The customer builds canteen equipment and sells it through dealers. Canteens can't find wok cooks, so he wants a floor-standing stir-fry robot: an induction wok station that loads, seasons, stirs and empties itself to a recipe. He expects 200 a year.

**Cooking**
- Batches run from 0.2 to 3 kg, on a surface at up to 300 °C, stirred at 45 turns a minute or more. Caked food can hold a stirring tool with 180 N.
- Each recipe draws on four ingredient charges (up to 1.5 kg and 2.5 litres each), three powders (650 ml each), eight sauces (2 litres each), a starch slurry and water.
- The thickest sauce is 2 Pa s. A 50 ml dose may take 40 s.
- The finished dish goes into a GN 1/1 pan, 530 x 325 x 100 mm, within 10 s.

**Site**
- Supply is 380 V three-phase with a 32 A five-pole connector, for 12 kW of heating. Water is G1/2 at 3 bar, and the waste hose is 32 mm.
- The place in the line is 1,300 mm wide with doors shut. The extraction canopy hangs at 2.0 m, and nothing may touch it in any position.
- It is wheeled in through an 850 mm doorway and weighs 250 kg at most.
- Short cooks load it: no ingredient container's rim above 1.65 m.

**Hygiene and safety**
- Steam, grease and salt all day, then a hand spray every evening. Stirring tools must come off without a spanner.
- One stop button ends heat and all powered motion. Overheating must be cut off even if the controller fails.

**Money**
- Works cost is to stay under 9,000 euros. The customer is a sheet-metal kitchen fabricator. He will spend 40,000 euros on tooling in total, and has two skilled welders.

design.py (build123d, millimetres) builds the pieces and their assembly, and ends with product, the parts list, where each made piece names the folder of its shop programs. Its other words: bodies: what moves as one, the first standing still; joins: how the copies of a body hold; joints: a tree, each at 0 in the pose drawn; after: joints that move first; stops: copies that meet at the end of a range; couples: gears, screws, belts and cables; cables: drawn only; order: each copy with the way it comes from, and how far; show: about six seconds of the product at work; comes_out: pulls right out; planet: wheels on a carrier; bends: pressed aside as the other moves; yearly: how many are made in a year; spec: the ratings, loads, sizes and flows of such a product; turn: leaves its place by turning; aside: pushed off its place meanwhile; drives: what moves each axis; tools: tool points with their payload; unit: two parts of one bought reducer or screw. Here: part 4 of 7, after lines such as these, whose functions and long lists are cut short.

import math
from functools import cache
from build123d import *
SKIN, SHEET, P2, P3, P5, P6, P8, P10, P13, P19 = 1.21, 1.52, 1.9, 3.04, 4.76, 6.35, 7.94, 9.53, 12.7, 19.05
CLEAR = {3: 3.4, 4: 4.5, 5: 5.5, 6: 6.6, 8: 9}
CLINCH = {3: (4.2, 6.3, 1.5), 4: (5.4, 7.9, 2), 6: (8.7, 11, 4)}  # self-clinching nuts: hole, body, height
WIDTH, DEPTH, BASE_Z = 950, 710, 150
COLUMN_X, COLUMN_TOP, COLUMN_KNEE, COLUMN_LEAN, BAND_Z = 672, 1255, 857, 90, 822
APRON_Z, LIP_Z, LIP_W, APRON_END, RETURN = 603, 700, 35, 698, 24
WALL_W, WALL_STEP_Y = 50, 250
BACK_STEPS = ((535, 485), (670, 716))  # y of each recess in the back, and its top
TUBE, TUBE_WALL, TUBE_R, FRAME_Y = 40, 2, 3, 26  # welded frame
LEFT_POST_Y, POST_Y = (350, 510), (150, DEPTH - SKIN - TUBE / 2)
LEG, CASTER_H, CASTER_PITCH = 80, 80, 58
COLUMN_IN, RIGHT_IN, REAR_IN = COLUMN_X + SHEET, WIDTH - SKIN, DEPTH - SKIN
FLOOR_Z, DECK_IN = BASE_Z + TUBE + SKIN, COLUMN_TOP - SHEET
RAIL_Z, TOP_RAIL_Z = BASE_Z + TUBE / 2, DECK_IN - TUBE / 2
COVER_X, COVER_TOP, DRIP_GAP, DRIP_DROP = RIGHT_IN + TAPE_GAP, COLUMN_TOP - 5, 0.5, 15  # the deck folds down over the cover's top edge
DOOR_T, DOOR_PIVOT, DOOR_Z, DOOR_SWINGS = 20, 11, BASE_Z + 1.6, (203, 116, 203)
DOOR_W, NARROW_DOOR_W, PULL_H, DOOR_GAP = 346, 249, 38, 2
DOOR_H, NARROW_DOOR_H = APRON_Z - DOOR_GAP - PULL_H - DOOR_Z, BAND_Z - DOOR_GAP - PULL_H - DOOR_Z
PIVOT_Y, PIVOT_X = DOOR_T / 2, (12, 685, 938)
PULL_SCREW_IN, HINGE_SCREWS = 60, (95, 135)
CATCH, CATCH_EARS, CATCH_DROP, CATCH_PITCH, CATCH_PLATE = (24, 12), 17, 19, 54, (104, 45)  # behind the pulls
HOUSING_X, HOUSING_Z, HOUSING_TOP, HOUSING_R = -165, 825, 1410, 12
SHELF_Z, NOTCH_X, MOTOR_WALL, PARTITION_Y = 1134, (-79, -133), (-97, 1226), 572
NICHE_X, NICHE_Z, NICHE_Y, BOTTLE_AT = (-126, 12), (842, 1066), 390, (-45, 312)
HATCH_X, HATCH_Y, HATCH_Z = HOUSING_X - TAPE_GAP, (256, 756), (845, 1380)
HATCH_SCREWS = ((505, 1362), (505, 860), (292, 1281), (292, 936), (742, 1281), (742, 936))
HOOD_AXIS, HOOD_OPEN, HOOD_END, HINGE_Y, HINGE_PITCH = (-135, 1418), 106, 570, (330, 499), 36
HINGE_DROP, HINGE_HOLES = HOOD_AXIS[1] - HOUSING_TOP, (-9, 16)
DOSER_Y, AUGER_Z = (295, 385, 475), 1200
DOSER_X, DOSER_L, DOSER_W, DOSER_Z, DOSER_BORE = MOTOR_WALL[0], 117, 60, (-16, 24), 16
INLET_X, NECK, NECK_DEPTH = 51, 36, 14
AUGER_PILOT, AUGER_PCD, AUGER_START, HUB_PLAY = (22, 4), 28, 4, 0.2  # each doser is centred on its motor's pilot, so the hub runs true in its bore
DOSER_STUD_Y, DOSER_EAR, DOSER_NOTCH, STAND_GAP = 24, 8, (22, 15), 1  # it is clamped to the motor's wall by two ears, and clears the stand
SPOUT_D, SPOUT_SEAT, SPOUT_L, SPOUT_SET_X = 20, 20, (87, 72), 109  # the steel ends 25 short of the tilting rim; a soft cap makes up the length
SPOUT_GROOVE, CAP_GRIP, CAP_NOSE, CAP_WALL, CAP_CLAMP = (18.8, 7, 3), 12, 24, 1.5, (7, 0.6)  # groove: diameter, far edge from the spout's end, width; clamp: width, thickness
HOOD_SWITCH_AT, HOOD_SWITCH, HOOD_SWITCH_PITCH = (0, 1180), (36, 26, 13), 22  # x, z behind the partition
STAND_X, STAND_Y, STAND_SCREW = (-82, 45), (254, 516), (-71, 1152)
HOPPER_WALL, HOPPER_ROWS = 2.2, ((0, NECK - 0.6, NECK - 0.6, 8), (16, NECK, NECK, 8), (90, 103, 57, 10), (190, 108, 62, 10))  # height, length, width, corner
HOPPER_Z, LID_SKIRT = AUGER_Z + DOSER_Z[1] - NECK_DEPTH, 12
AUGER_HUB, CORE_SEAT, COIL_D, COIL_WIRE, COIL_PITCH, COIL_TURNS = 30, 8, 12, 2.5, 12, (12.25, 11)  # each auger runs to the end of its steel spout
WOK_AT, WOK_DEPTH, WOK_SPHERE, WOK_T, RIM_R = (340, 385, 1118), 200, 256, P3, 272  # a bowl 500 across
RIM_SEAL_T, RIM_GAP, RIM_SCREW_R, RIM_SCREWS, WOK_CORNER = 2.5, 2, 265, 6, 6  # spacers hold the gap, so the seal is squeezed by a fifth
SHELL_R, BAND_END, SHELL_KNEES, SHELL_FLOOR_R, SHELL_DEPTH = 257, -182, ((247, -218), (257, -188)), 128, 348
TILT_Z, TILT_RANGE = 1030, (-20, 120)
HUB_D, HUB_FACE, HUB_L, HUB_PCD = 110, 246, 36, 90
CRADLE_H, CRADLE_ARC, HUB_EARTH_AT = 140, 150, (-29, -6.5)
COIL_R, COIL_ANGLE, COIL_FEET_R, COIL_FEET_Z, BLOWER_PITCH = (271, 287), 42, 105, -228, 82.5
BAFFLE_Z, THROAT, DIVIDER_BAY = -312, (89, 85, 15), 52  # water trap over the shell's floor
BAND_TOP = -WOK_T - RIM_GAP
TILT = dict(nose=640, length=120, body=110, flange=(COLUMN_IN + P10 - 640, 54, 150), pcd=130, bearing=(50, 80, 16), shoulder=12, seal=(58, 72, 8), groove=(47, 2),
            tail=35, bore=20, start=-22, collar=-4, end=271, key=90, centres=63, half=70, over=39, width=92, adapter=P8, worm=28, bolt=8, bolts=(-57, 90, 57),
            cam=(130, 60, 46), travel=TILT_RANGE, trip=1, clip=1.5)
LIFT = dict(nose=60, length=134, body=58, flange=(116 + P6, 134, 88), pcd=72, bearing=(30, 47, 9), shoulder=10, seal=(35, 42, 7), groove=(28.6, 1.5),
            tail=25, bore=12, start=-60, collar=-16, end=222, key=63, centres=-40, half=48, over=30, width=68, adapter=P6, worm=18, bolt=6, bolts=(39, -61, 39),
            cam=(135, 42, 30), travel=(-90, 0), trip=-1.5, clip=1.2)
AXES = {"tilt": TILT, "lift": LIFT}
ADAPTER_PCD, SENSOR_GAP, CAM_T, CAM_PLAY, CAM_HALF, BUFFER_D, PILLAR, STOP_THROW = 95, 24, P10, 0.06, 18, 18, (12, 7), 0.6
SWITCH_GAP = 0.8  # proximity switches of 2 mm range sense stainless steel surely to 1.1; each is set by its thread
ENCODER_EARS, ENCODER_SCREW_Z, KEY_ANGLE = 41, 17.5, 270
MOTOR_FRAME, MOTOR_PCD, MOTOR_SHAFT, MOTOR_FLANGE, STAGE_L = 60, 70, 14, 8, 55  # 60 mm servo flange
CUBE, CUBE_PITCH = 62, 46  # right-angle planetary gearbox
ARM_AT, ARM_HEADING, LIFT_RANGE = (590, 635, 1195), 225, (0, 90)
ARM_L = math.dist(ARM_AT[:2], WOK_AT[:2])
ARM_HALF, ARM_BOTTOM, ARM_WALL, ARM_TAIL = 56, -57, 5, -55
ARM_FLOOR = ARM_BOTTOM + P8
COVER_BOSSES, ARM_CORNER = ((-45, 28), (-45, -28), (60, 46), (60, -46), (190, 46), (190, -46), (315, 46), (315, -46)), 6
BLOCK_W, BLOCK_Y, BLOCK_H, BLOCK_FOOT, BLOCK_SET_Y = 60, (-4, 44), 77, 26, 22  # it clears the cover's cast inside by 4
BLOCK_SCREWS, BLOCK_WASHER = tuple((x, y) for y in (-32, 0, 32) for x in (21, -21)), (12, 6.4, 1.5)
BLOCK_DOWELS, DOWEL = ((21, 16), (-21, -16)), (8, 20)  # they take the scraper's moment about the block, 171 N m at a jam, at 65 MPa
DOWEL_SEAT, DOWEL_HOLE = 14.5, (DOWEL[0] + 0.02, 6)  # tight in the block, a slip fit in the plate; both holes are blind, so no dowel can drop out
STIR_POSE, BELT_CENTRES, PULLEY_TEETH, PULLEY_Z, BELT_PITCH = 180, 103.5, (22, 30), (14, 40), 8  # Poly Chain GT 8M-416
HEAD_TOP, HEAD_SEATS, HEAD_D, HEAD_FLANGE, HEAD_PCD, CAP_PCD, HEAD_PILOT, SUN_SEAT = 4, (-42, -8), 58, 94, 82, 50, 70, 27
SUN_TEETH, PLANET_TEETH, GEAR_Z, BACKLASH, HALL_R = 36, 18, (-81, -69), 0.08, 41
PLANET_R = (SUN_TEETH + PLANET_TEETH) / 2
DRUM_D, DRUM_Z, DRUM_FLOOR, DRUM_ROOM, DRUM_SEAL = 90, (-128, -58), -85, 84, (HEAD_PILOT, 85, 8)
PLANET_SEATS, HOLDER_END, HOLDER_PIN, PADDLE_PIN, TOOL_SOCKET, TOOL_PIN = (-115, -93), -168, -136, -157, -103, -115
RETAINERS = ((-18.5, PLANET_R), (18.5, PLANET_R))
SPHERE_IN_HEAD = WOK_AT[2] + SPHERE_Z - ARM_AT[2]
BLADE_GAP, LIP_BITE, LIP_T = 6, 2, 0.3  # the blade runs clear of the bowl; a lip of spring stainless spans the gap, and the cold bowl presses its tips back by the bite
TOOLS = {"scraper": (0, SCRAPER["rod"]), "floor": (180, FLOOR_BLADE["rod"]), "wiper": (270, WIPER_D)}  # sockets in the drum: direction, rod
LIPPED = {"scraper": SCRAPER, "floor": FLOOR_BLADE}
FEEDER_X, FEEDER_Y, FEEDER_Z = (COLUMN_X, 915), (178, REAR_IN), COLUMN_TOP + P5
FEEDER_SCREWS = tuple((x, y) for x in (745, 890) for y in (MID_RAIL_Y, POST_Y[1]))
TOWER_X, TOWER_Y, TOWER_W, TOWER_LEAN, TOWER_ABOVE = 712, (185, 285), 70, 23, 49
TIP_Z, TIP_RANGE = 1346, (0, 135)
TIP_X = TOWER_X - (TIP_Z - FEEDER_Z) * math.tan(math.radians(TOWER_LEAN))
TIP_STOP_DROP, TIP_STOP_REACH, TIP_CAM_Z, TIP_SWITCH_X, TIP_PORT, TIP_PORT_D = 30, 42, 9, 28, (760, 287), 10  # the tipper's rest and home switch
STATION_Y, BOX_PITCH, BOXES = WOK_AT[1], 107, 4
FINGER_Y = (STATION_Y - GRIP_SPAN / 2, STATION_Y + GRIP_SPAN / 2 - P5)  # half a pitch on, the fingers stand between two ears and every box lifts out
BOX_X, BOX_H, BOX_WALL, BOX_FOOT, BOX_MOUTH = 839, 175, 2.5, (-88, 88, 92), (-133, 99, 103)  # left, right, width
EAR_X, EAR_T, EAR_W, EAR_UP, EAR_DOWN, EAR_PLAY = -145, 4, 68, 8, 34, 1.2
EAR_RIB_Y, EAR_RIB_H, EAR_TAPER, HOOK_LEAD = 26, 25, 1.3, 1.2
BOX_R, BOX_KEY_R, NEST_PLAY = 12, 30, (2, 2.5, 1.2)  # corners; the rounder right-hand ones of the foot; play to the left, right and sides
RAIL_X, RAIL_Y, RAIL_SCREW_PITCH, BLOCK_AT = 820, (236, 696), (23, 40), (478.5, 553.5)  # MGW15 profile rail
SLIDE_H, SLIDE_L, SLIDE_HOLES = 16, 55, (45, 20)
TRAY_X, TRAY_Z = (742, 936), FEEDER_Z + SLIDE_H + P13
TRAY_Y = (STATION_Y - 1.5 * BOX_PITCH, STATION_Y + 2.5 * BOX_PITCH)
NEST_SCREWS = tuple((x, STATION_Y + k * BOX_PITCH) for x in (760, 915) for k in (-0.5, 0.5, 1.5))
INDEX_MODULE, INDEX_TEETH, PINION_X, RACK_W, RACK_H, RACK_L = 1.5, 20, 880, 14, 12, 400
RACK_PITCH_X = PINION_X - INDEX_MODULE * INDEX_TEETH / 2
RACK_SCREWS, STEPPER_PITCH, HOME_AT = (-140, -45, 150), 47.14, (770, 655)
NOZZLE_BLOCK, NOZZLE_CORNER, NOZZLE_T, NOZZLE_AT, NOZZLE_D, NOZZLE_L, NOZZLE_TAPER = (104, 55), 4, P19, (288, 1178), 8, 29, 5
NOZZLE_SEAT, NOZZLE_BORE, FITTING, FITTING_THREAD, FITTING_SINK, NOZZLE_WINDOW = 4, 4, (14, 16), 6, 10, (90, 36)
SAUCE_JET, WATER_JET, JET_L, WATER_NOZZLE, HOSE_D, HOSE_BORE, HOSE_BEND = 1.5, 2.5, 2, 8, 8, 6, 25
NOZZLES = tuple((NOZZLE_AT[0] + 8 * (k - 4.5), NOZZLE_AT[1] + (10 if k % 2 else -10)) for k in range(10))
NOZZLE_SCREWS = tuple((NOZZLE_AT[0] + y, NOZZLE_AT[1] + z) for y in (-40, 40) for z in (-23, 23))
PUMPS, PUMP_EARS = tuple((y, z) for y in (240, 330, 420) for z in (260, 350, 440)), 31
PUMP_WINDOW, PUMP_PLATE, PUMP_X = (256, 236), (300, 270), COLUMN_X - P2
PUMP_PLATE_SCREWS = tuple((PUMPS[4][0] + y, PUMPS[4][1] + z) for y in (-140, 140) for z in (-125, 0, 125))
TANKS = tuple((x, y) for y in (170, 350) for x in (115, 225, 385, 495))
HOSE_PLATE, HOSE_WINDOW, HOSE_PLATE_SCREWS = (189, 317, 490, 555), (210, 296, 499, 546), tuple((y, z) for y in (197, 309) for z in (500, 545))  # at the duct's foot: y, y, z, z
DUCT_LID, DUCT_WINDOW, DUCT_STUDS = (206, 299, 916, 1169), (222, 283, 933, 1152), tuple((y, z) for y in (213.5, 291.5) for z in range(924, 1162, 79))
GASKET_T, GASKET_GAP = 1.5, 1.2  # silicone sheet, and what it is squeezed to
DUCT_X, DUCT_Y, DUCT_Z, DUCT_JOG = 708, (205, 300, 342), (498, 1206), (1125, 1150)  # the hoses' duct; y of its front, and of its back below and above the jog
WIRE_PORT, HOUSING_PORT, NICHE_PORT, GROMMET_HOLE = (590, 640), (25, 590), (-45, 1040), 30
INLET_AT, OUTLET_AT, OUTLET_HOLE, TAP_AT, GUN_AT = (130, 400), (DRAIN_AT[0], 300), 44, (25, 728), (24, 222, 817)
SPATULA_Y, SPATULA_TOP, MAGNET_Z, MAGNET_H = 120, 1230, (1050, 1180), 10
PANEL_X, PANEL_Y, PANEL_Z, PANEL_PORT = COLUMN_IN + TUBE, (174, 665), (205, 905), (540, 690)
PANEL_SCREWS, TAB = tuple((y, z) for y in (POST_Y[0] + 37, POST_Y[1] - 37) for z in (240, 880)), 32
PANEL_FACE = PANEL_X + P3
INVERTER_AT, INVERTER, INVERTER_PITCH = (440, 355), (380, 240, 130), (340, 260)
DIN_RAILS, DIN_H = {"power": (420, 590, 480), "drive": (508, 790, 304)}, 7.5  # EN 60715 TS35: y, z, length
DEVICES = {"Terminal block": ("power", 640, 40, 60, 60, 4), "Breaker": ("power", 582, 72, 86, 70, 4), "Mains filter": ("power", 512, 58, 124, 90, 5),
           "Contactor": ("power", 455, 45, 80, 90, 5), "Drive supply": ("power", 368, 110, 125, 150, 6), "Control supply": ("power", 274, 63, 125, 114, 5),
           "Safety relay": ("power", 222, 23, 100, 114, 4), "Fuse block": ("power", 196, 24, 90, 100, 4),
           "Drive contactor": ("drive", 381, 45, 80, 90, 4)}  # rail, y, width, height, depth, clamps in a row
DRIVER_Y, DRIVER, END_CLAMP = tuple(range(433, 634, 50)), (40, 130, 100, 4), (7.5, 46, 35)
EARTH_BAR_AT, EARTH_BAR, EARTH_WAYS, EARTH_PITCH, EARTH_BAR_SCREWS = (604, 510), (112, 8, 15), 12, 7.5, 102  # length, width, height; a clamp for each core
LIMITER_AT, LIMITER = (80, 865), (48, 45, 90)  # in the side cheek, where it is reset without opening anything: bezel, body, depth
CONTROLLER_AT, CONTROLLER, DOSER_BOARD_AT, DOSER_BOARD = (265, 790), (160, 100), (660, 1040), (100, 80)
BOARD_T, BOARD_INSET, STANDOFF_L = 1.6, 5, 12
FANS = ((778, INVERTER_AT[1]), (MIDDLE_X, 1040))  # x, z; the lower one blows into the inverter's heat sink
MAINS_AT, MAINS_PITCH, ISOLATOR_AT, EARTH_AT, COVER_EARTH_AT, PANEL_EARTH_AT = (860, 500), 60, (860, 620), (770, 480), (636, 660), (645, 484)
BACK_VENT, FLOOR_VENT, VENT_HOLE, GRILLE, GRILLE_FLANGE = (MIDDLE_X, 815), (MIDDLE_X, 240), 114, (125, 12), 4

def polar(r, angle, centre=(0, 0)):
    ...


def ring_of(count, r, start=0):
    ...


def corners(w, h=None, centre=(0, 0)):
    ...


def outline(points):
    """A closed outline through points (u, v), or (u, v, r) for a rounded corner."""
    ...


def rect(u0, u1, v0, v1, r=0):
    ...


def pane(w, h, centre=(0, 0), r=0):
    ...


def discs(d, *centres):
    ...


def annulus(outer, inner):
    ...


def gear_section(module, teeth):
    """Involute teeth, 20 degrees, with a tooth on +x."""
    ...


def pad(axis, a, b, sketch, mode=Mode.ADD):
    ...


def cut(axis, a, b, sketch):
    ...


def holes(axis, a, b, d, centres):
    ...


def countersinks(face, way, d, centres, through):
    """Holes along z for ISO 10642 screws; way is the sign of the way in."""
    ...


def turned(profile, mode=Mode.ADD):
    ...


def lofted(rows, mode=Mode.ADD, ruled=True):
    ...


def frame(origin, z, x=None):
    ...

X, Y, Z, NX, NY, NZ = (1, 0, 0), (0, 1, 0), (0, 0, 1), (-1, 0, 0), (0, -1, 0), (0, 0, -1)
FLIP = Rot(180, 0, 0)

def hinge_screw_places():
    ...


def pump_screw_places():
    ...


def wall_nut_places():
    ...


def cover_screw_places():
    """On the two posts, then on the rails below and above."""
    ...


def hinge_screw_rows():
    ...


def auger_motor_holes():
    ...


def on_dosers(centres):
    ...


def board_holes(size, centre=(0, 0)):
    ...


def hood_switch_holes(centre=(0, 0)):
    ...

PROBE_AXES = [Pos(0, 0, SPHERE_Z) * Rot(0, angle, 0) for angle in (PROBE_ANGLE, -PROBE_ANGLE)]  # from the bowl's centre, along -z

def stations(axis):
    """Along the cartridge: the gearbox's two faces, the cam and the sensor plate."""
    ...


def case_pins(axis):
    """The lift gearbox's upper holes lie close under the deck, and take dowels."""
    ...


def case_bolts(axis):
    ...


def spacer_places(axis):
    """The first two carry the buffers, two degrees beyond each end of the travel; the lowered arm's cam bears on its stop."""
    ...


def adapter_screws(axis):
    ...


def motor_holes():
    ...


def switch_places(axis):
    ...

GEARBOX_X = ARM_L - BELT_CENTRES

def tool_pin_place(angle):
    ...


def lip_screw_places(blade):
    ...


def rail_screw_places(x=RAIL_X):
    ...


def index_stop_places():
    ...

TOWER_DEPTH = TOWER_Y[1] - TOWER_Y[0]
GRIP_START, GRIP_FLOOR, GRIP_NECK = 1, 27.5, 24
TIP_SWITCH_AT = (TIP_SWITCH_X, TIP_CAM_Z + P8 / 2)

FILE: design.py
def box_section(left, right, w, right_r, less):
    r = (BOX_R - less, right_r - less)
    return outline([(left + less, less - w / 2, r[0]), (right - less, less - w / 2, r[1]), (right - less, w / 2 - less, r[1]), (left + less, w / 2 - less, r[0])])


def box_body(wall):
    with BuildPart() as body:
        lofted([(wall, box_section(*BOX_FOOT, BOX_KEY_R, wall)), (BOX_H, box_section(*BOX_MOUTH, BOX_R, wall))])
        fillet(body.faces().sort_by(Axis.Z)[0].edges(), 4 - wall)
    return body.part


def ear_section(thinner, shorter):
    """Its ends taper, to lead it into the fingers."""
    t, w = EAR_T / 2 - thinner, EAR_W / 2 - shorter
    half = [(t, 6 - w), (t, w - 6), (t - EAR_TAPER, w), (EAR_TAPER - t, w)]
    return outline([(EAR_X + EAR_T / 2 + x, y) for x, y in (*half, *((-x, -y) for x, y in half))])


def rib_section(z, half):
    """From the ear to the sloping wall, flared into both."""
    ear, wall = EAR_X + EAR_T, BOX_FOOT[0] + (BOX_MOUTH[0] - BOX_FOOT[0]) * z / BOX_H
    side = [(ear - 1, half + 1.6), (ear + 0.8, half, 1.5), (wall - 1, half, 1.5), (wall + 1, half + 1.6)]
    return outline([*((x, -y, *r) for x, y, *r in side), *side[::-1]])


def make_box():
    """3 litres to the brim. Its left wall slopes to pour, and carries the ear for the tipper."""
    back, under = EAR_X + EAR_T - 0.15, BOX_H - BOX_WALL
    with BuildPart() as part:
        add(box_body(0))
        lofted([(BOX_H + z, ear_section(thinner, shorter)) for z, thinner, shorter in ((-EAR_DOWN, 0.45, 4), (4 - EAR_DOWN, 0.4, 0.5), (0, 0, 0), (EAR_UP - 3, 0.1, 0.1), (EAR_UP, 0.15, 3))])
        for y in (-EAR_RIB_Y, EAR_RIB_Y):
            lofted([(z, Pos(0, y) * rib_section(z, half)) for z, half in ((BOX_H - EAR_RIB_H, 0.75), (BOX_H - 1, 1.1))])
        pad("y", 5 - EAR_W / 2, EAR_W / 2 - 5, outline([(EAR_X + 1, BOX_H - 7), (back, BOX_H - 7), (back, under, 1.2), (BOX_MOUTH[0] + 0.8, under, 1.2), (BOX_MOUTH[0] + 2, BOX_H - 7),
                                                        (BOX_MOUTH[0] + 3, BOX_H - 7), (BOX_MOUTH[0] + 2, BOX_H), (back, BOX_H, 1.2), (back, BOX_H + 4), (EAR_X + 1, BOX_H + 4)]))
        add(box_body(BOX_WALL), mode=Mode.SUBTRACT)
    return part.part


def box_rows_y():
    return [STATION_Y + (k - 1) * BOX_PITCH for k in range(BOXES)]


def slide_screw_places():
    return [at for y in BLOCK_AT for at in corners(*SLIDE_HOLES, (RAIL_X, y))]


RACK_X, RACK_Y = RACK_PITCH_X + INDEX_MODULE - RACK_W / 2, sum(TRAY_Y) / 2


def rack_screw_places():
    return [(RACK_X - 1.5, RACK_Y + y) for y in RACK_SCREWS]


def make_tray():
    with BuildPart() as part:
        pad("z", 0, P3, rect(*TRAY_X, TRAY_Y[0] - 2, TRAY_Y[1] + 2, 6))
        countersinks(P3, -1, 4, [*slide_screw_places(), *rack_screw_places()], P3)
        holes("z", 0, P3, 3, NEST_SCREWS)
    return part.part


def make_nest():
    """Its windows take the feet of the boxes one way round only, closely enough for the ears to find the fingers, and let them rise out as they tip."""
    (left, right, w), (to_left, to_right, aside) = BOX_FOOT, NEST_PLAY
    with BuildPart() as part:
        pad("z", 0, P6, rect(*TRAY_X, TRAY_Y[0] - 2, TRAY_Y[1] + 2, 6))
        for y in box_rows_y():
            cut("z", 0, P6, Pos(BOX_X, y) * box_section(left - to_left, right + to_right, w + 2 * aside, BOX_KEY_R + aside, 0))
        holes("z", 0, P6, CLEAR[3], NEST_SCREWS)
    return part.part


def make_carriage():
    with BuildPart() as part:
        pad("z", 0, P13, rect(RAIL_X - 30, RAIL_X + 30, BLOCK_AT[0] - 22, BLOCK_AT[1] + 22, 3))
        holes("z", 0, P13, CLEAR[4], slide_screw_places())
    return part.part


def make_guide_rail():
    with BuildPart() as part:
        pad("y", *RAIL_Y, outline([(-21, 0), (21, 0), (21, 4.5), (19.5, 6), (21, 7.5), (21, 9.5), (-21, 9.5), (-21, 7.5), (-19.5, 6), (-21, 4.5)]))
        holes("z", 0, 9.5, CLEAR[4], rail_screw_places(0))
        holes("z", 5.5, 9.5, 8, rail_screw_places(0))
    return part.part


def make_guide_block():
    half = [(30, SLIDE_H), (30, 3.4), (21.05, 3.4), (21.05, 4.52), (19.57, 6), (21.05, 7.48), (21.05, 9.55)]
    with BuildPart() as part:
        pad("y", -SLIDE_L / 2, SLIDE_L / 2, outline([*half, *((-x, z) for x, z in half[::-1])]))
        holes("z", SLIDE_H - 5.5, SLIDE_H, 4, corners(*SLIDE_HOLES))
    return part.part


def rack_gaps():
    """Middles of the tooth gaps; one faces the pinion."""
    pitch = math.pi * INDEX_MODULE
    first = STATION_Y - RACK_Y - pitch * ((STATION_Y - RACK_Y + RACK_L / 2) // pitch)
    return [first + k * pitch for k in range(int((RACK_L / 2 - first) // pitch) + 1)]


def make_rack():
    m, slope, line = INDEX_MODULE, math.tan(math.radians(20)), RACK_W / 2 - INDEX_MODULE
    half = lambda x: math.pi * m / 4 + BACKLASH / 2 + (x - line) * slope
    gap = outline([(x, side * half(x)) for x, side in ((line + m + 0.5, -1), (line + m + 0.5, 1), (line - 1.25 * m, 1), (line - 1.25 * m, -1))])
    with BuildPart() as part:
        pad("z", -RACK_H, 0, pane(RACK_W, RACK_L))
        cut("z", -RACK_H, 0, Sketch([Pos(0, y) * gap.face() for y in rack_gaps()]))
        holes("z", -RACK_H, 0, 4, [(x - RACK_X, y - RACK_Y) for x, y in rack_screw_places()])
    return part.part


PINION_HUB, PINION_H = 10, 22
PINION_TIP = INDEX_MODULE * (INDEX_TEETH / 2 + 1)
PINION_PROFILE = [(4.01, 0, 0.3), (11, 0, 0.5), (11, PINION_HUB), (PINION_TIP, PINION_HUB), (PINION_TIP, PINION_H), (4.01, PINION_H, 0.3)]


def make_pinion():
    with BuildPart() as part:
        turned(PINION_PROFILE)
        cut("z", PINION_HUB, PINION_H, discs(2 * PINION_TIP + 2) - gear_section(INDEX_MODULE, INDEX_TEETH))
        holes("x", 0, 11, 5, [(0, PINION_HUB / 2)])
    return part.part


def make_pinion_guard():
    """Keeps fingers from the pinion; the rack passes its open side."""
    back, bay = RACK_PITCH_X + INDEX_MODULE + 2 - PINION_X, PINION_TIP + 1.5
    with BuildPart() as part:
        pad("z", 0, P19, rect(back, 32, -32, 32, 4))
        cut("z", 0, P19, rect(-2 * bay, bay, -bay, bay, bay - 1))
        holes("z", 0, P19, CLEAR[4], corners(STEPPER_PITCH)[2:])
    return part.part


def make_stepper():
    """NEMA 23."""
    with BuildPart() as part:
        pad("z", -96, 0, pane(57, 57, r=5))
        pad("z", 0, 1.6, discs(38.1))
        holes("z", -72, 1.6, 8.1, [(0, 0)])
        holes("z", -64, -12, 31, [(0, 0)])
        holes("z", -10, 0, 4, corners(STEPPER_PITCH))
    return part.part


def make_stepper_rotor():
    with BuildPart() as part:
        turned([(0, -71.9), (4, -71.9), (4, -63.9), (15, -63.9), (15, -12.1), (4, -12.1), (4, 30, 0.5), (0, 30)])
        cut("z", 6, 30, rect(3.5, 5, -5, 5))
    return part.part


# ---- Electrics. On the mounting plate, x runs to the rear, y up and z out of the plate.


def din_screw_places():
    return [(y + k * (length / 2 - 8), z) for y, z, length in DIN_RAILS.values() for k in (-1, 0, 1)]


def earth_bar_screws(centre=(0, 0)):
    return [(centre[0] + side * EARTH_BAR_SCREWS / 2, centre[1]) for side in (-1, 1)]


def earth_way(k):
    return EARTH_PITCH * (k - (EARTH_WAYS - 1) / 2)


EARTH_OUT = 10  # the height of its ways


def make_earth_bar():
    """Brass, on two feet; each core goes in from above or below, under a screw of its own."""
    length, w, h = EARTH_BAR
    with BuildPart() as part:
        pad("z", 0, h, pane(length, w))
        cut("z", 0, 6, pane(EARTH_BAR_SCREWS - 10, w))
        holes("y", -w, w, 5, [(earth_way(k), EARTH_OUT) for k in range(EARTH_WAYS)])
        pad("z", h, h + 3, discs(6, *((earth_way(k), 0) for k in range(EARTH_WAYS))))
        holes("z", 0, h, CLEAR[4], earth_bar_screws())
    return part.part

def make_limiter():
    """A panel instrument, with a gasket under its bezel, barbs behind the sheet and its reset button in front."""
    bezel, body, depth = LIMITER
    with BuildPart() as part:
        pad("z", 0, 6, pane(bezel, bezel, r=2))
        pad("z", 6, 8, discs(9, (0, -13)))
        pad("z", -depth, 0, pane(body - 0.3, body - 0.3, r=1))
        lofted([(-SKIN - 4, pane(20, body - 0.4)), (-SKIN, pane(20, body + 1))])
        cut("z", 2 - depth, -8, pane(body - 3.3, body - 3.3))
    return part.part


def make_mounting_plate():
    with BuildPart() as part:
        pad("z", -P3, 0, rect(*PANEL_Y, *PANEL_Z, 5))
        holes("z", -P3, 0, CLEAR[5], PANEL_SCREWS)
        holes("z", -P3, 0, CLINCH[6][0], corners(*INVERTER_PITCH, INVERTER_AT))
        holes("z", -P3, 0, CLINCH[4][0], [*din_screw_places(), *earth_bar_screws(EARTH_BAR_AT)])
        holes("z", -P3, 0, 4.2, board_holes(CONTROLLER, CONTROLLER_AT))
        holes("z", -P3, 0, GROMMET_HOLE, [PANEL_PORT])
        holes("z", -P3, 0, 6, [PANEL_EARTH_AT])
    return part.part


def make_inverter():
    w, h, depth = INVERTER
    with BuildPart() as part:
        pad("z", 0, 2, pane(w, INVERTER_PITCH[1] + 20, r=5))
        pad("z", 2, depth, pane(w, h, r=3))
        pad("x", w / 2, w / 2 + 25, pane(h - 20, 60, (0, 34), 3))  # its blower
        for k in range(-7, 8):
            cut("x", -w / 2, w / 2 + 25, pane(9, 44, (14 * k, 34)))  # the heat sink's air tunnel
        pad("z", 70, 110, rect(-60, 150, h / 2, h / 2 + 14))  # terminals
        holes("z", 0, 2, CLEAR[6], corners(*INVERTER_PITCH))
    return part.part


def make_din_rail(rail):
    length = DIN_RAILS[rail][2]
    half = [(13.5, 0), (13.5, DIN_H - 1), (17.5, DIN_H - 1), (17.5, DIN_H), (12.5, DIN_H), (12.5, 1)]
    with BuildPart() as part:
        pad("x", -length / 2, length / 2, outline([*half, *((-y, z) for y, z in half[::-1])]))
        holes("z", 0, 1, CLEAR[4], [(k * (length / 2 - 8), 0) for k in (-1, 0, 1)])
    return part.part


@cache
def make_device(w, h, depth, clamps):
    """A housing that clips onto the DIN rail, with a row of terminals at the top and at the bottom."""
    hook = [(h / 2, 3), (18.2, 3), (17, DIN_H - 1), (17.5, DIN_H - 1), (17.5, DIN_H)]
    front = [(h / 2 - 14, depth), (h / 2 - 14, depth - 16), (h / 2, depth - 16)]
    with BuildPart() as part:
        pad("x", -w / 2, w / 2, outline([*front, *hook, *((-y, z) for y, z in (front + hook)[::-1])]))
        pitch = min(w / clamps, 11)
        holes("z", depth - 20, depth, min(pitch - 2, 5), [(pitch * (k - (clamps - 1) / 2), side * (h / 2 - 7)) for k in range(clamps) for side in (-1, 1)])
    return part.part


def make_end_clamp():
    """Its screw draws two jaws against the rail's edges."""
    w, h, depth = END_CLAMP
    with BuildPart() as part:
        pad("x", -w / 2, w / 2, outline([(-h / 2, 3), (h / 2, 3), (h / 2, 3 + depth, 6), (-h / 2, 3 + depth, 6)]))
        cut("x", -w / 2, w / 2, rect(-17.5, 17.5, 0, DIN_H))
        holes("z", depth - 8, 3 + depth, 5, [(0, 0)])
    return part.part


def make_board(size):
    with BuildPart() as part:
        pad("z", 0, BOARD_T, pane(*size, r=2))
        holes("z", 0, BOARD_T, 3.2, board_holes(size))
    return part.part


@cache
def make_operator(head, height):
    """A 22 mm button or knob; its contact block screws on from behind the sheet."""
    with BuildPart() as part:
        turned([(0, -14), (11, -14), (11, 0), (14.5, 0), (14.5, height - 10), (head / 2, height - 10), (head / 2, height, 3), (0, height)])
    return part.part


@cache
def make_contact_block(body, depth):
    with BuildPart() as part:
        pad("z", -depth, 0, pane(body, body, r=3))
        holes("z", -16, 0, 22, [(0, 0)])
    return part.part


def make_mains_inlet():
    """IEC 60309, 32 A, three phases, neutral and earth: five pins of 6 and 8 on a 30.3 circle, in a shroud of 63."""
    with BuildPart() as part:
        pad("z", 0, 10, pane(MAINS_PITCH + 15, MAINS_PITCH + 15, r=6))
        pad("z", -30, 0, discs(50))
        pad("z", 10, 56, annulus(63, 56))
        pad("z", 10, 55, discs(8, polar(15.15, 90)))
        pad("z", 10, 55, discs(6, *ring_of(5, 15.15, 90)[1:]))
        holes("z", 0, 10, 4, corners(MAINS_PITCH))
    return part.part


# ---- Where things stand

HERE, WOK, ARM = Location(), Pos(*WOK_AT), Pos(*ARM_AT) * Rot(0, 0, ARM_HEADING)
NOSE = {"tilt": frame((TILT["nose"], WOK_AT[1], TILT_Z), X, NY), "lift": ARM * frame((0, LIFT["nose"], 0), Y, X)}
GEARBOX = {axis: NOSE[axis] * Pos(0, 0, stations(axis)["front"]) for axis in AXES}
HUB = frame((WOK_AT[0] + HUB_FACE, WOK_AT[1], TILT_Z), X, NY)
HEAD = ARM * Pos(ARM_L, 0, 0)
CARRIER = HEAD * Rot(0, 0, STIR_POSE)
PLANET = CARRIER * Pos(0, PLANET_R, 0) * Rot(0, 0, -90)
TOOL = {name: CARRIER * Rot(0, 0, angle) for name, (angle, rod) in TOOLS.items()}
STIR_CUBE = ARM * Pos(GEARBOX_X, 0, ARM_FLOOR + CUBE) * Rot(0, 0, 90)
TOWER = Pos(TIP_X, sum(TOWER_Y) / 2, TIP_Z) * Rot(0, -TOWER_LEAN, 0)
TIP_CUBE = TOWER * frame((0, TOWER_DEPTH / 2 - TUBE_WALL, 0), Y, X)
MOTOR = {axis: GEARBOX[axis] * frame((a["centres"], a["half"] + STAGE_L, a["width"] / 2), NY, Z) for axis, a in AXES.items()}
MOTOR["stir"] = STIR_CUBE * frame((0, CUBE / 2 + STAGE_L, -CUBE / 2), NY, NX)
MOTOR["tip"] = TIP_CUBE * frame((0, CUBE / 2 + STAGE_L, -CUBE / 2), NY, NZ)
STEPPER = Pos(PINION_X, STATION_Y, COLUMN_TOP)
PINION = Pos(PINION_X, STATION_Y, TRAY_Z - 0.5 - PINION_H)
HOOD = Pos(HOOD_AXIS[0], 0, HOOD_AXIS[1]) * Rot(0, -HOOD_OPEN, 0)
PANEL = frame((PANEL_FACE, 0, 0), X, Y)
CONTROLLER_BOARD = PANEL * Pos(*CONTROLLER_AT, STANDOFF_L - P3)
DOSING_BOARD = frame((WALL_W - STANDOFF_L, *DOSER_BOARD_AT), NX, NY)
INLET = frame((INLET_AT[0], BACK_STEPS[0][0], INLET_AT[1]), Y, X)
VALVE = frame((INLET_AT[0], BACK_STEPS[0][0] - SKIN, INLET_AT[1]), NY, X)
REGULATOR = VALVE * Pos(0, 0, 90)
EARTH_STUDS = [frame((EARTH_AT[0], DEPTH, EARTH_AT[1]), NY), frame((COVER_X + SKIN, *COVER_EARTH_AT), NX), frame((PANEL_X, *PANEL_EARTH_AT), X)]
EARTH_SHEETS = (SKIN, SKIN, P3)
GRILLES = [*(frame((x, DEPTH, z), Y, NX) for x, z in (*FANS, BACK_VENT)), Pos(*FLOOR_VENT, FLOOR_Z - SKIN) * FLIP]
TIP_SWITCH = TIP_CUBE * frame((TIP_SWITCH_AT[0], TIP_STOP_DROP, TIP_SWITCH_AT[1]), Y)
TAP = frame((TAP_AT[0], WALL_STEP_Y, TAP_AT[1]), NY, X)
DOOR_SIZES = ((DOOR_W, DOOR_H), (DOOR_W, DOOR_H), (NARROW_DOOR_W, NARROW_DOOR_H))
DOOR_SIDES = (1, -1, -1)
DOORS = [Pos(x + side * (w / 2 - DOOR_PIVOT), PIVOT_Y, DOOR_Z) for x, side, (w, h) in zip(PIVOT_X, DOOR_SIDES, DOOR_SIZES)]
AUGERS = [frame((DOSER_X + AUGER_START, y, AUGER_Z), X, Z) for y in DOSER_Y]
AUGER_MOTORS = [frame((DOSER_X - SKIN, y, AUGER_Z), X, Z) for y in DOSER_Y]
SPOUTS = [(frame((DOSER_X + DOSER_L - SPOUT_SEAT, y, AUGER_Z), X, Z), SPOUT_L[k % 2]) for k, y in enumerate(DOSER_Y)]
HOOD_SWITCHES = [frame((HOOD_SWITCH_AT[0], PARTITION_Y + SKIN, HOOD_SWITCH_AT[1]), Y, X),
                 HOOD * frame((HOOD_SWITCH_AT[0] - HOOD_AXIS[0], HOOD_END - SKIN, HOOD_SWITCH_AT[1] - HOOD_AXIS[1]), NY, X)]  # the switch, and its magnet
SPIRAL_AT, CORE_AT = Pos(0, 0, AUGER_HUB + COIL_WIRE / 2 + 0.1), Pos(0, 0, AUGER_HUB - CORE_SEAT)
CATCH_PLATES = [frame((x, LIP_W - P3, DOOR_Z + h - CATCH_DROP), NY, X) for x, h in ((sum(PIVOT_X[:2]) / 2, DOOR_H), (COLUMN_IN + CATCH_PLATE[0] / 2, NARROW_DOOR_H))]
CATCHES = [CATCH_PLATES[k] * Pos(side * CATCH_PITCH / 2, 0, 0) for k, side in ((0, -1), (0, 1), (1, 1))]
FEET = [(x, y) for x in (SKIN + LEG / 2, RIGHT_IN - LEG / 2) for y in (FRAME_Y + LEG / 2, REAR_IN - LEG / 2)]
CASTERS = [Pos(x, y, CASTER_H) * Rot(0, 0, 180 if y > DEPTH / 2 else 0) for x, y in FEET]
POST_X = (COLUMN_IN + TUBE / 2, RIGHT_IN - TUBE / 2)
LEFT_X = SKIN + TUBE / 2
CROSS_L, TOP_RAIL_L, LEG_L = REAR_IN - FRAME_Y - 2 * TUBE, POST_Y[1] - POST_Y[0] - TUBE, BASE_Z - CASTER_H - P10
COIL_POST_L = COIL_FEET_Z + SHELL_DEPTH - SKIN
BLOWER_Z, BLOWER_DEPTH = BAFFLE_Z + SKIN, 25
DUCT_LID_X, HOSE_PLATE_X = DUCT_X + SKIN + GASKET_GAP, COLUMN_X - GASKET_GAP
NOZZLE_SEATS = [frame((COLUMN_X - NOZZLE_T + NOZZLE_SEAT, *at), NX) for at in NOZZLES]


def on(base, centres, z=0, flipped=False):
    """Places on a plane across z of base."""
    return [base * Pos(x, y, z) * (FLIP if flipped else HERE) for x, y in centres]


def on_x(x, centres, way=X):
    return [frame((x, y, z), way) for y, z in centres]


def on_y(y, centres, way=Y):
    return [frame((x, y, z), way) for x, z in centres]


def blade_place(base, blade):
    return base * Pos(0, 0, SPHERE_IN_HEAD - blade["drop"]) * Rot(0, 90 - blade["polar"], 0) * Rot(90 - blade["twist"], 0, 0)


def on_blade(tool, blade, above=0):
    """On the face that leads as it stirs; the start of the span lies toward the rim."""
    return blade_place(TOOL[tool], blade) * Rot(0, 0, sum(blade["span"])) * FLIP * Pos(0, 0, blade["t"] / 2 + above)


def device_place(name):
    rail, y = DEVICES[name][:2]
    return PANEL * Pos(y, DIN_RAILS[rail][1])


def end_clamp_rows():
    """On both sides of the two supplies, which stand apart for their air."""
    return [DEVICES[name][1] + side * (DEVICES[name][2] + END_CLAMP[0]) / 2 for name, side in (("Control supply", -1), ("Drive supply", -1), ("Drive supply", 1))]


def bearing_seats(axis):
    a = AXES[axis]
    return a["shoulder"], a["length"] - a["bearing"][2]


PLACES = {
    "Cross rail": [frame((x, FRAME_Y + TUBE, RAIL_Z), Y, X) for x in (LEFT_X, POST_X[0])],
    "Leg": on(HERE, FEET, CASTER_H + P10),
    "Caster plate": on(HERE, FEET, CASTER_H),
    "Column post": on(HERE, [(x, y) for x in POST_X for y in POST_Y], FLOOR_Z),
    "Left post": on(HERE, [(LEFT_X, y) for y in LEFT_POST_Y], FLOOR_Z),
    "Panel tab": [frame((PANEL_X, y, z), X, Y if y < DEPTH / 2 else NY) for y, z in PANEL_SCREWS],
    "Rail nut": on(HERE, hinge_screw_places(), BASE_Z, True),
    "Post nut": on_x(RIGHT_IN, cover_screw_places()),
    "Deck nut": on(HERE, FEEDER_SCREWS, DECK_IN),
    "Caster": CASTERS,
    "Caster wheel": [at * frame((0, 24, 25 - CASTER_H), X) for at in CASTERS],
    "Caster bolt": [at for foot in FEET for at in on(HERE, corners(CASTER_PITCH, centre=foot), CASTER_H - 5, True)],
    "Wall nut": on_x(COLUMN_IN, wall_nut_places()),
    "Side cover washer": on_x(RIGHT_IN, cover_screw_places()),
    "Side cover screw": on_x(COVER_X + SKIN, cover_screw_places()),
    "Duct stud": on_x(DUCT_X, DUCT_STUDS),
    "Duct nut": on_x(DUCT_LID_X + SHEET, DUCT_STUDS),
    "Hose plate nut": on_x(COLUMN_IN, HOSE_PLATE_SCREWS),
    "Hose plate screw": on_x(HOSE_PLATE_X - SHEET, HOSE_PLATE_SCREWS, NX),
    "Door": DOORS[:2],
    "Door pull": [at * Pos(0, 0, DOOR_H) for at in DOORS[:2]],
    "Pull screw": [at * Pos(side * (w / 2 - PULL_SCREW_IN), 0, h - SKIN) * FLIP for at, (w, h) in zip(DOORS, DOOR_SIZES) for side in (-1, 1)],
    "Upper pivot": [Pos(x, PIVOT_Y, DOOR_Z + h + PULL_H - 6) for x, (w, h) in zip(PIVOT_X, DOOR_SIZES)],
    "Hinge plate": [Pos(x, PIVOT_Y, BASE_Z - P8 / 2) * Rot(0, 90 - 90 * side, 0) for x, side in zip(PIVOT_X, DOOR_SIDES)],
    "Lower pivot": on(HERE, [(x, PIVOT_Y) for x in PIVOT_X], BASE_Z - P8),
    "Pivot washer": on(HERE, [(x, PIVOT_Y) for x in PIVOT_X], BASE_Z),
    "Upper washer": [Pos(x, PIVOT_Y, DOOR_Z + h + PULL_H) for x, (w, h) in zip(PIVOT_X, DOOR_SIZES)],
    "Hinge plate screw": on(HERE, hinge_screw_places(), BASE_Z - P8, True),
    "Catch plate": CATCH_PLATES,
    "Door catch": CATCHES,
    "Catch screw": [at for catch in CATCHES for at in on(catch, ring_of(2, CATCH_EARS), 3)],
    "Niche side": [Pos(x, 0, 0) for x in (NICHE_X[0] - SKIN, NICHE_X[1])],
    "Hatch nut": on_x(HOUSING_X + SKIN, HATCH_SCREWS),
    "Hatch washer": on_x(HOUSING_X, HATCH_SCREWS, NX),
    "Hatch screw": on_x(HATCH_X - SKIN, HATCH_SCREWS, NX),
    "Hood switch stud": [at for switch in HOOD_SWITCHES for at in on(switch, hood_switch_holes(), -SKIN)],
    "Hood switch nut": [at for switch in HOOD_SWITCHES for at in on(switch, hood_switch_holes(), HOOD_SWITCH[2])],
    "Hinge leaf": [Pos(HOOD_AXIS[0], y, HOOD_AXIS[1]) for y in HINGE_Y],
    "Hinge flap": [HOOD * Pos(0, y, 0) for y in HINGE_Y],
    "Hinge bar": [Pos(HOOD_AXIS[0] + HINGE_HOLES[0], 0, HOUSING_TOP - SKIN), HOOD * Pos(HINGE_HOLES[1], 0, -HINGE_DROP - SKIN)],
    "Leaf screw": on(HERE, [(HOOD_AXIS[0] + HINGE_HOLES[0], y) for y in hinge_screw_rows()], HOUSING_TOP + 2),
    "Flap screw": on(HOOD, [(HINGE_HOLES[1], y) for y in hinge_screw_rows()], 2 - HINGE_DROP),
    "Auger motor": AUGER_MOTORS,
    "Auger motor shaft": AUGER_MOTORS,
    "Auger motor screw": on_x(DOSER_X, on_dosers(auger_motor_holes())),
    "Auger hub": AUGERS,
    "Auger": [at * SPIRAL_AT for at in AUGERS[::2]],
    "Auger core": [at * CORE_AT for at in AUGERS[::2]],
    "Auger set screw": [at * frame((7.5, 0, 8), X) for at in AUGERS],
    "Doser": [Pos(DOSER_X, y, AUGER_Z) for y in DOSER_Y],
    "Long spout": [at for at, length in SPOUTS[::2]],
    "Spout cap": [at * Pos(0, 0, length) for at, length in SPOUTS],
    "Cap clamp": [at * Pos(0, 0, length - SPOUT_GROOVE[1] + SPOUT_GROOVE[2] / 2) for at, length in SPOUTS],
    "Spout set screw": on(HERE, [(DOSER_X + SPOUT_SET_X, y) for y in DOSER_Y], AUGER_Z + SPOUT_D / 2 + 12),
    "Stand lug": [Pos(0, y, 0) for y in (STAND_Y[0] + P2, STAND_Y[1] - P2 - P3)],
    "Stand screw": [*on_y(STAND_Y[0], [STAND_SCREW], NY), *on_y(STAND_Y[1], [STAND_SCREW])],
    "Doser stud": on_x(DOSER_X - SKIN, on_dosers(ring_of(2, DOSER_STUD_Y))),
    "Doser nut": on_x(DOSER_X + DOSER_EAR, on_dosers(ring_of(2, DOSER_STUD_Y))),
    "Hopper": on(HERE, [(DOSER_X + INLET_X, y) for y in DOSER_Y], HOPPER_Z),
    "Hopper lid": on(HERE, [(DOSER_X + INLET_X, y) for y in DOSER_Y], HOPPER_Z + HOPPER_ROWS[-1][0]),
    "Dosing standoff": on(DOSING_BOARD, board_holes(DOSER_BOARD), -STANDOFF_L),
    "Dosing board screw": on(DOSING_BOARD, board_holes(DOSER_BOARD), BOARD_T),
    "Nozzle": [at for k, at in enumerate(NOZZLE_SEATS) if k != WATER_NOZZLE],
    "Hose fitting": on_x(COLUMN_X - FITTING_SINK, NOZZLES),
    "Nozzle block screw": on_x(COLUMN_X - NOZZLE_T, NOZZLE_SCREWS, NX),
    "Pump": [frame((PUMP_X, *at), NX, NY) for at in PUMPS],
    "Pump rotor": [frame((PUMP_X, *at), NX, NY) for at in PUMPS],
    "Pump nut": on_x(COLUMN_X, pump_screw_places()),
    "Pump screw": on_x(PUMP_X - 4, pump_screw_places(), NX),
    "Pump plate nut": on_x(COLUMN_IN, PUMP_PLATE_SCREWS),
    "Pump plate screw": on_x(PUMP_X, PUMP_PLATE_SCREWS, NX),
    "Sauce canister": on(HERE, TANKS, FLOOR_Z),
    "Pot magnet": on_x(COLUMN_X, [(SPATULA_Y, z) for z in MAGNET_Z], NX),
    "Rim spacer": on(WOK, ring_of(RIM_SCREWS, RIM_SCREW_R), BAND_TOP),
    "Rim screw": on(WOK, ring_of(RIM_SCREWS, RIM_SCREW_R)),
    "Hub bolt": on(HUB, ring_of(6, HUB_PCD / 2), 9, True),
    "Hub earth screw": on(HUB, [HUB_EARTH_AT], -0.6, True),
    "Coil post": on(WOK, ring_of(4, COIL_FEET_R, 45), SKIN - SHELL_DEPTH),
    "Coil screw": on(WOK, ring_of(4, COIL_FEET_R, 45), -SHELL_DEPTH, True),
    "Temperature probe": [WOK * axis * Pos(0, 0, -WOK_SPHERE - WOK_T) for axis in PROBE_AXES],
    "Blower nut": on(WOK, corners(BLOWER_PITCH), BAFFLE_Z, True),
    "Blower screw": on(WOK, corners(BLOWER_PITCH), BLOWER_Z + BLOWER_DEPTH),
    "Tilt bearing outer": [NOSE["tilt"] * Pos(0, 0, z) for z in bearing_seats("tilt")],
    "Tilt bearing inner": [NOSE["tilt"] * Pos(0, 0, z) for z in bearing_seats("tilt")],
    "Tilt adapter screw": on(GEARBOX["tilt"], adapter_screws("tilt")),
    "Tilt gearbox bolt": on(NOSE["tilt"], case_bolts("tilt"), stations("tilt")["back"]),
    "Tilt motor screw": on(MOTOR["tilt"], motor_holes(), -MOTOR_FLANGE, True),
    "Tilt pillar": on(NOSE["tilt"], spacer_places("tilt"), stations("tilt")["back"]),
    "Tilt buffer": on(NOSE["tilt"], spacer_places("tilt")[:2], stations("tilt")["back"]),
    "Tilt pillar screw": on(NOSE["tilt"], spacer_places("tilt"), stations("tilt")["plate"] + P3),
    "Tilt limit switch": on(NOSE["tilt"], switch_places("tilt"), stations("tilt")["cam"] + CAM_T + SWITCH_GAP),
    "Tilt switch nut": on(NOSE["tilt"], switch_places("tilt"), stations("tilt")["plate"] + P3),
    "Cartridge bolt": on(NOSE["tilt"], ring_of(6, TILT["pcd"] / 2, 30), TILT["flange"][1]),
    "Encoder set screw": [NOSE["tilt"] * frame((TILT["tail"] / 2 + 4.99, 0, stations("tilt")["plate"] + P3 + ENCODER_SCREW_Z), X)],
    "Encoder screw": on(NOSE["tilt"], ring_of(2, ENCODER_EARS), stations("tilt")["plate"] + P3 + 3),
    "Lift bearing outer": [NOSE["lift"] * Pos(0, 0, z) for z in bearing_seats("lift")],
    "Lift bearing inner": [NOSE["lift"] * Pos(0, 0, z) for z in bearing_seats("lift")],
    "Lift adapter screw": on(GEARBOX["lift"], adapter_screws("lift")),
    "Lift gearbox pin": on(NOSE["lift"], case_pins("lift"), LIFT["length"]),
    "Lift gearbox bolt": on(NOSE["lift"], case_bolts("lift"), stations("lift")["back"]),
    "Lift motor screw": on(MOTOR["lift"], motor_holes(), -MOTOR_FLANGE, True),
    "Lift pillar": on(NOSE["lift"], spacer_places("lift")[:1], stations("lift")["back"]),
    "Lift buffer": on(NOSE["lift"], spacer_places("lift")[:1], stations("lift")["back"]),
    "Lift pillar screw": on(NOSE["lift"], spacer_places("lift"), stations("lift")["plate"] + P3),
    "Lift limit switch": on(NOSE["lift"], switch_places("lift"), stations("lift")["cam"] + CAM_T + SWITCH_GAP),
    "Lift switch nut": on(NOSE["lift"], switch_places("lift"), stations("lift")["plate"] + P3),
    "Arm cover screw": on(ARM, COVER_BOSSES, ARM_BOTTOM, True),
    "Block washer": on(ARM, BLOCK_SCREWS, ARM_BOTTOM, True),
    "Block screw": on(ARM, BLOCK_SCREWS, ARM_BOTTOM - BLOCK_WASHER[2], True),
    "Block dowel": on(ARM, BLOCK_DOWELS, ARM_FLOOR + DOWEL_SEAT - DOWEL[1]),
    "Block set screw": on(ARM, [(0, BLOCK_SET_Y)], 0.01 - LIFT["bearing"][0] / 2 - 30, True),
    "Stir motor screw": on(MOTOR["stir"], motor_holes(), -MOTOR_FLANGE, True),
    "Stir gearbox washer": on(ARM, corners(CUBE_PITCH, centre=(GEARBOX_X, 0)), ARM_BOTTOM, True),
    "Stir gearbox screw": on(ARM, corners(CUBE_PITCH, centre=(GEARBOX_X, 0)), ARM_BOTTOM - 1, True),
    "Pulley screw": [STIR_CUBE * Pos(0, 0, 28.5)],
    "Pulley set screw": [CARRIER * frame((-26, 0, sum(PULLEY_Z) / 2), NX)],
    "Head screw": on(HEAD, ring_of(4, HEAD_PCD / 2, 45), ARM_FLOOR + 7),
    "Spindle bearing outer": [HEAD * Pos(0, 0, z) for z in HEAD_SEATS],
    "Spindle bearing inner": [HEAD * Pos(0, 0, z) for z in HEAD_SEATS],
    "Cap screw": on(HEAD, ring_of(3, CAP_PCD / 2), HEAD_TOP + P3),
    "Hall screw": [HEAD * Pos(-HALL_R, 0, HEAD_TOP + P3 + 5)],
    "Drum screw": on(CARRIER, [(0, 0)], DRUM_Z[0] - 3, True),
    "Retainer washer": on(CARRIER, RETAINERS, DRUM_FLOOR),
    "Retainer screw": on(CARRIER, RETAINERS, DRUM_FLOOR + 1),
    "Planet bearing outer": [PLANET * Pos(0, 0, z) for z in PLANET_SEATS],
    "Planet bearing inner": [PLANET * Pos(0, 0, z) for z in PLANET_SEATS],
    "Holder pin": [PLANET * frame((-11, 0, HOLDER_PIN), NX)],
    "Paddle pin": [PLANET * frame((-11, 0, PADDLE_PIN), NX)],
    "Tool pin": [CARRIER * tool_pin_place(angle) for angle, rod in TOOLS.values()],
    "Lip screw": [at for tool, blade in LIPPED.items() for at in on(on_blade(tool, blade), lip_screw_places(blade), LIP_T + P2)],
    "Feeder screw": on(HERE, FEEDER_SCREWS, FEEDER_Z),
    "Tip motor screw": on(MOTOR["tip"], motor_holes(), -MOTOR_FLANGE, True),
    "Tip gearbox screw": on(TIP_CUBE, corners(CUBE_PITCH), TUBE_WALL),
    "Finger": [Pos(TIP_X, y, TIP_Z) for y in FINGER_Y],
    "Gripper screw": [TIP_CUBE * Pos(0, 0, GRIP_FLOOR + 1.5)],
    "Guide block": on(HERE, [(RAIL_X, y) for y in BLOCK_AT], FEEDER_Z),
    "Rail screw": on(HERE, rail_screw_places(), FEEDER_Z + 5.5),
    "Index stop": on(HERE, index_stop_places(), FEEDER_Z),
    "Index stop screw": on(HERE, index_stop_places(), FEEDER_Z + 8),
    "Index motor screw": on(STEPPER, corners(STEPPER_PITCH)[:2], P5),

    "Guard screw": on(STEPPER, corners(STEPPER_PITCH)[2:], P5 + P19),
    "Pinion set screw": [PINION * frame((9.5, 0, PINION_HUB / 2), X)],
    "Tray screw": on(HERE, slide_screw_places(), TRAY_Z + P3),
    "Rack screw": on(HERE, rack_screw_places(), TRAY_Z + P3),
    "Nest screw": on(HERE, NEST_SCREWS, TRAY_Z + P3 + P6),
    "Box": on(HERE, [(BOX_X, y) for y in box_rows_y()], TRAY_Z + P3),
    "Plate screw": on(PANEL, PANEL_SCREWS),
    "Inverter nut": on(PANEL, corners(*INVERTER_PITCH, INVERTER_AT), -P3, True),
    "Inverter screw": on(PANEL, corners(*INVERTER_PITCH, INVERTER_AT), 2),
    "DIN rail nut": on(PANEL, din_screw_places(), -P3, True),
    "DIN rail screw": on(PANEL, din_screw_places(), 1),
    "Earth bar nut": on(PANEL, earth_bar_screws(EARTH_BAR_AT), -P3, True),
    "Earth bar screw": on(PANEL, earth_bar_screws(EARTH_BAR_AT), EARTH_BAR[2]),
    "End clamp": on(PANEL, [(y, DIN_RAILS["power"][1]) for y in end_clamp_rows()]),
    "Motor driver": on(PANEL, [(y, DIN_RAILS["drive"][1]) for y in DRIVER_Y]),
    "Controller standoff": on(CONTROLLER_BOARD, board_holes(CONTROLLER), -STANDOFF_L),
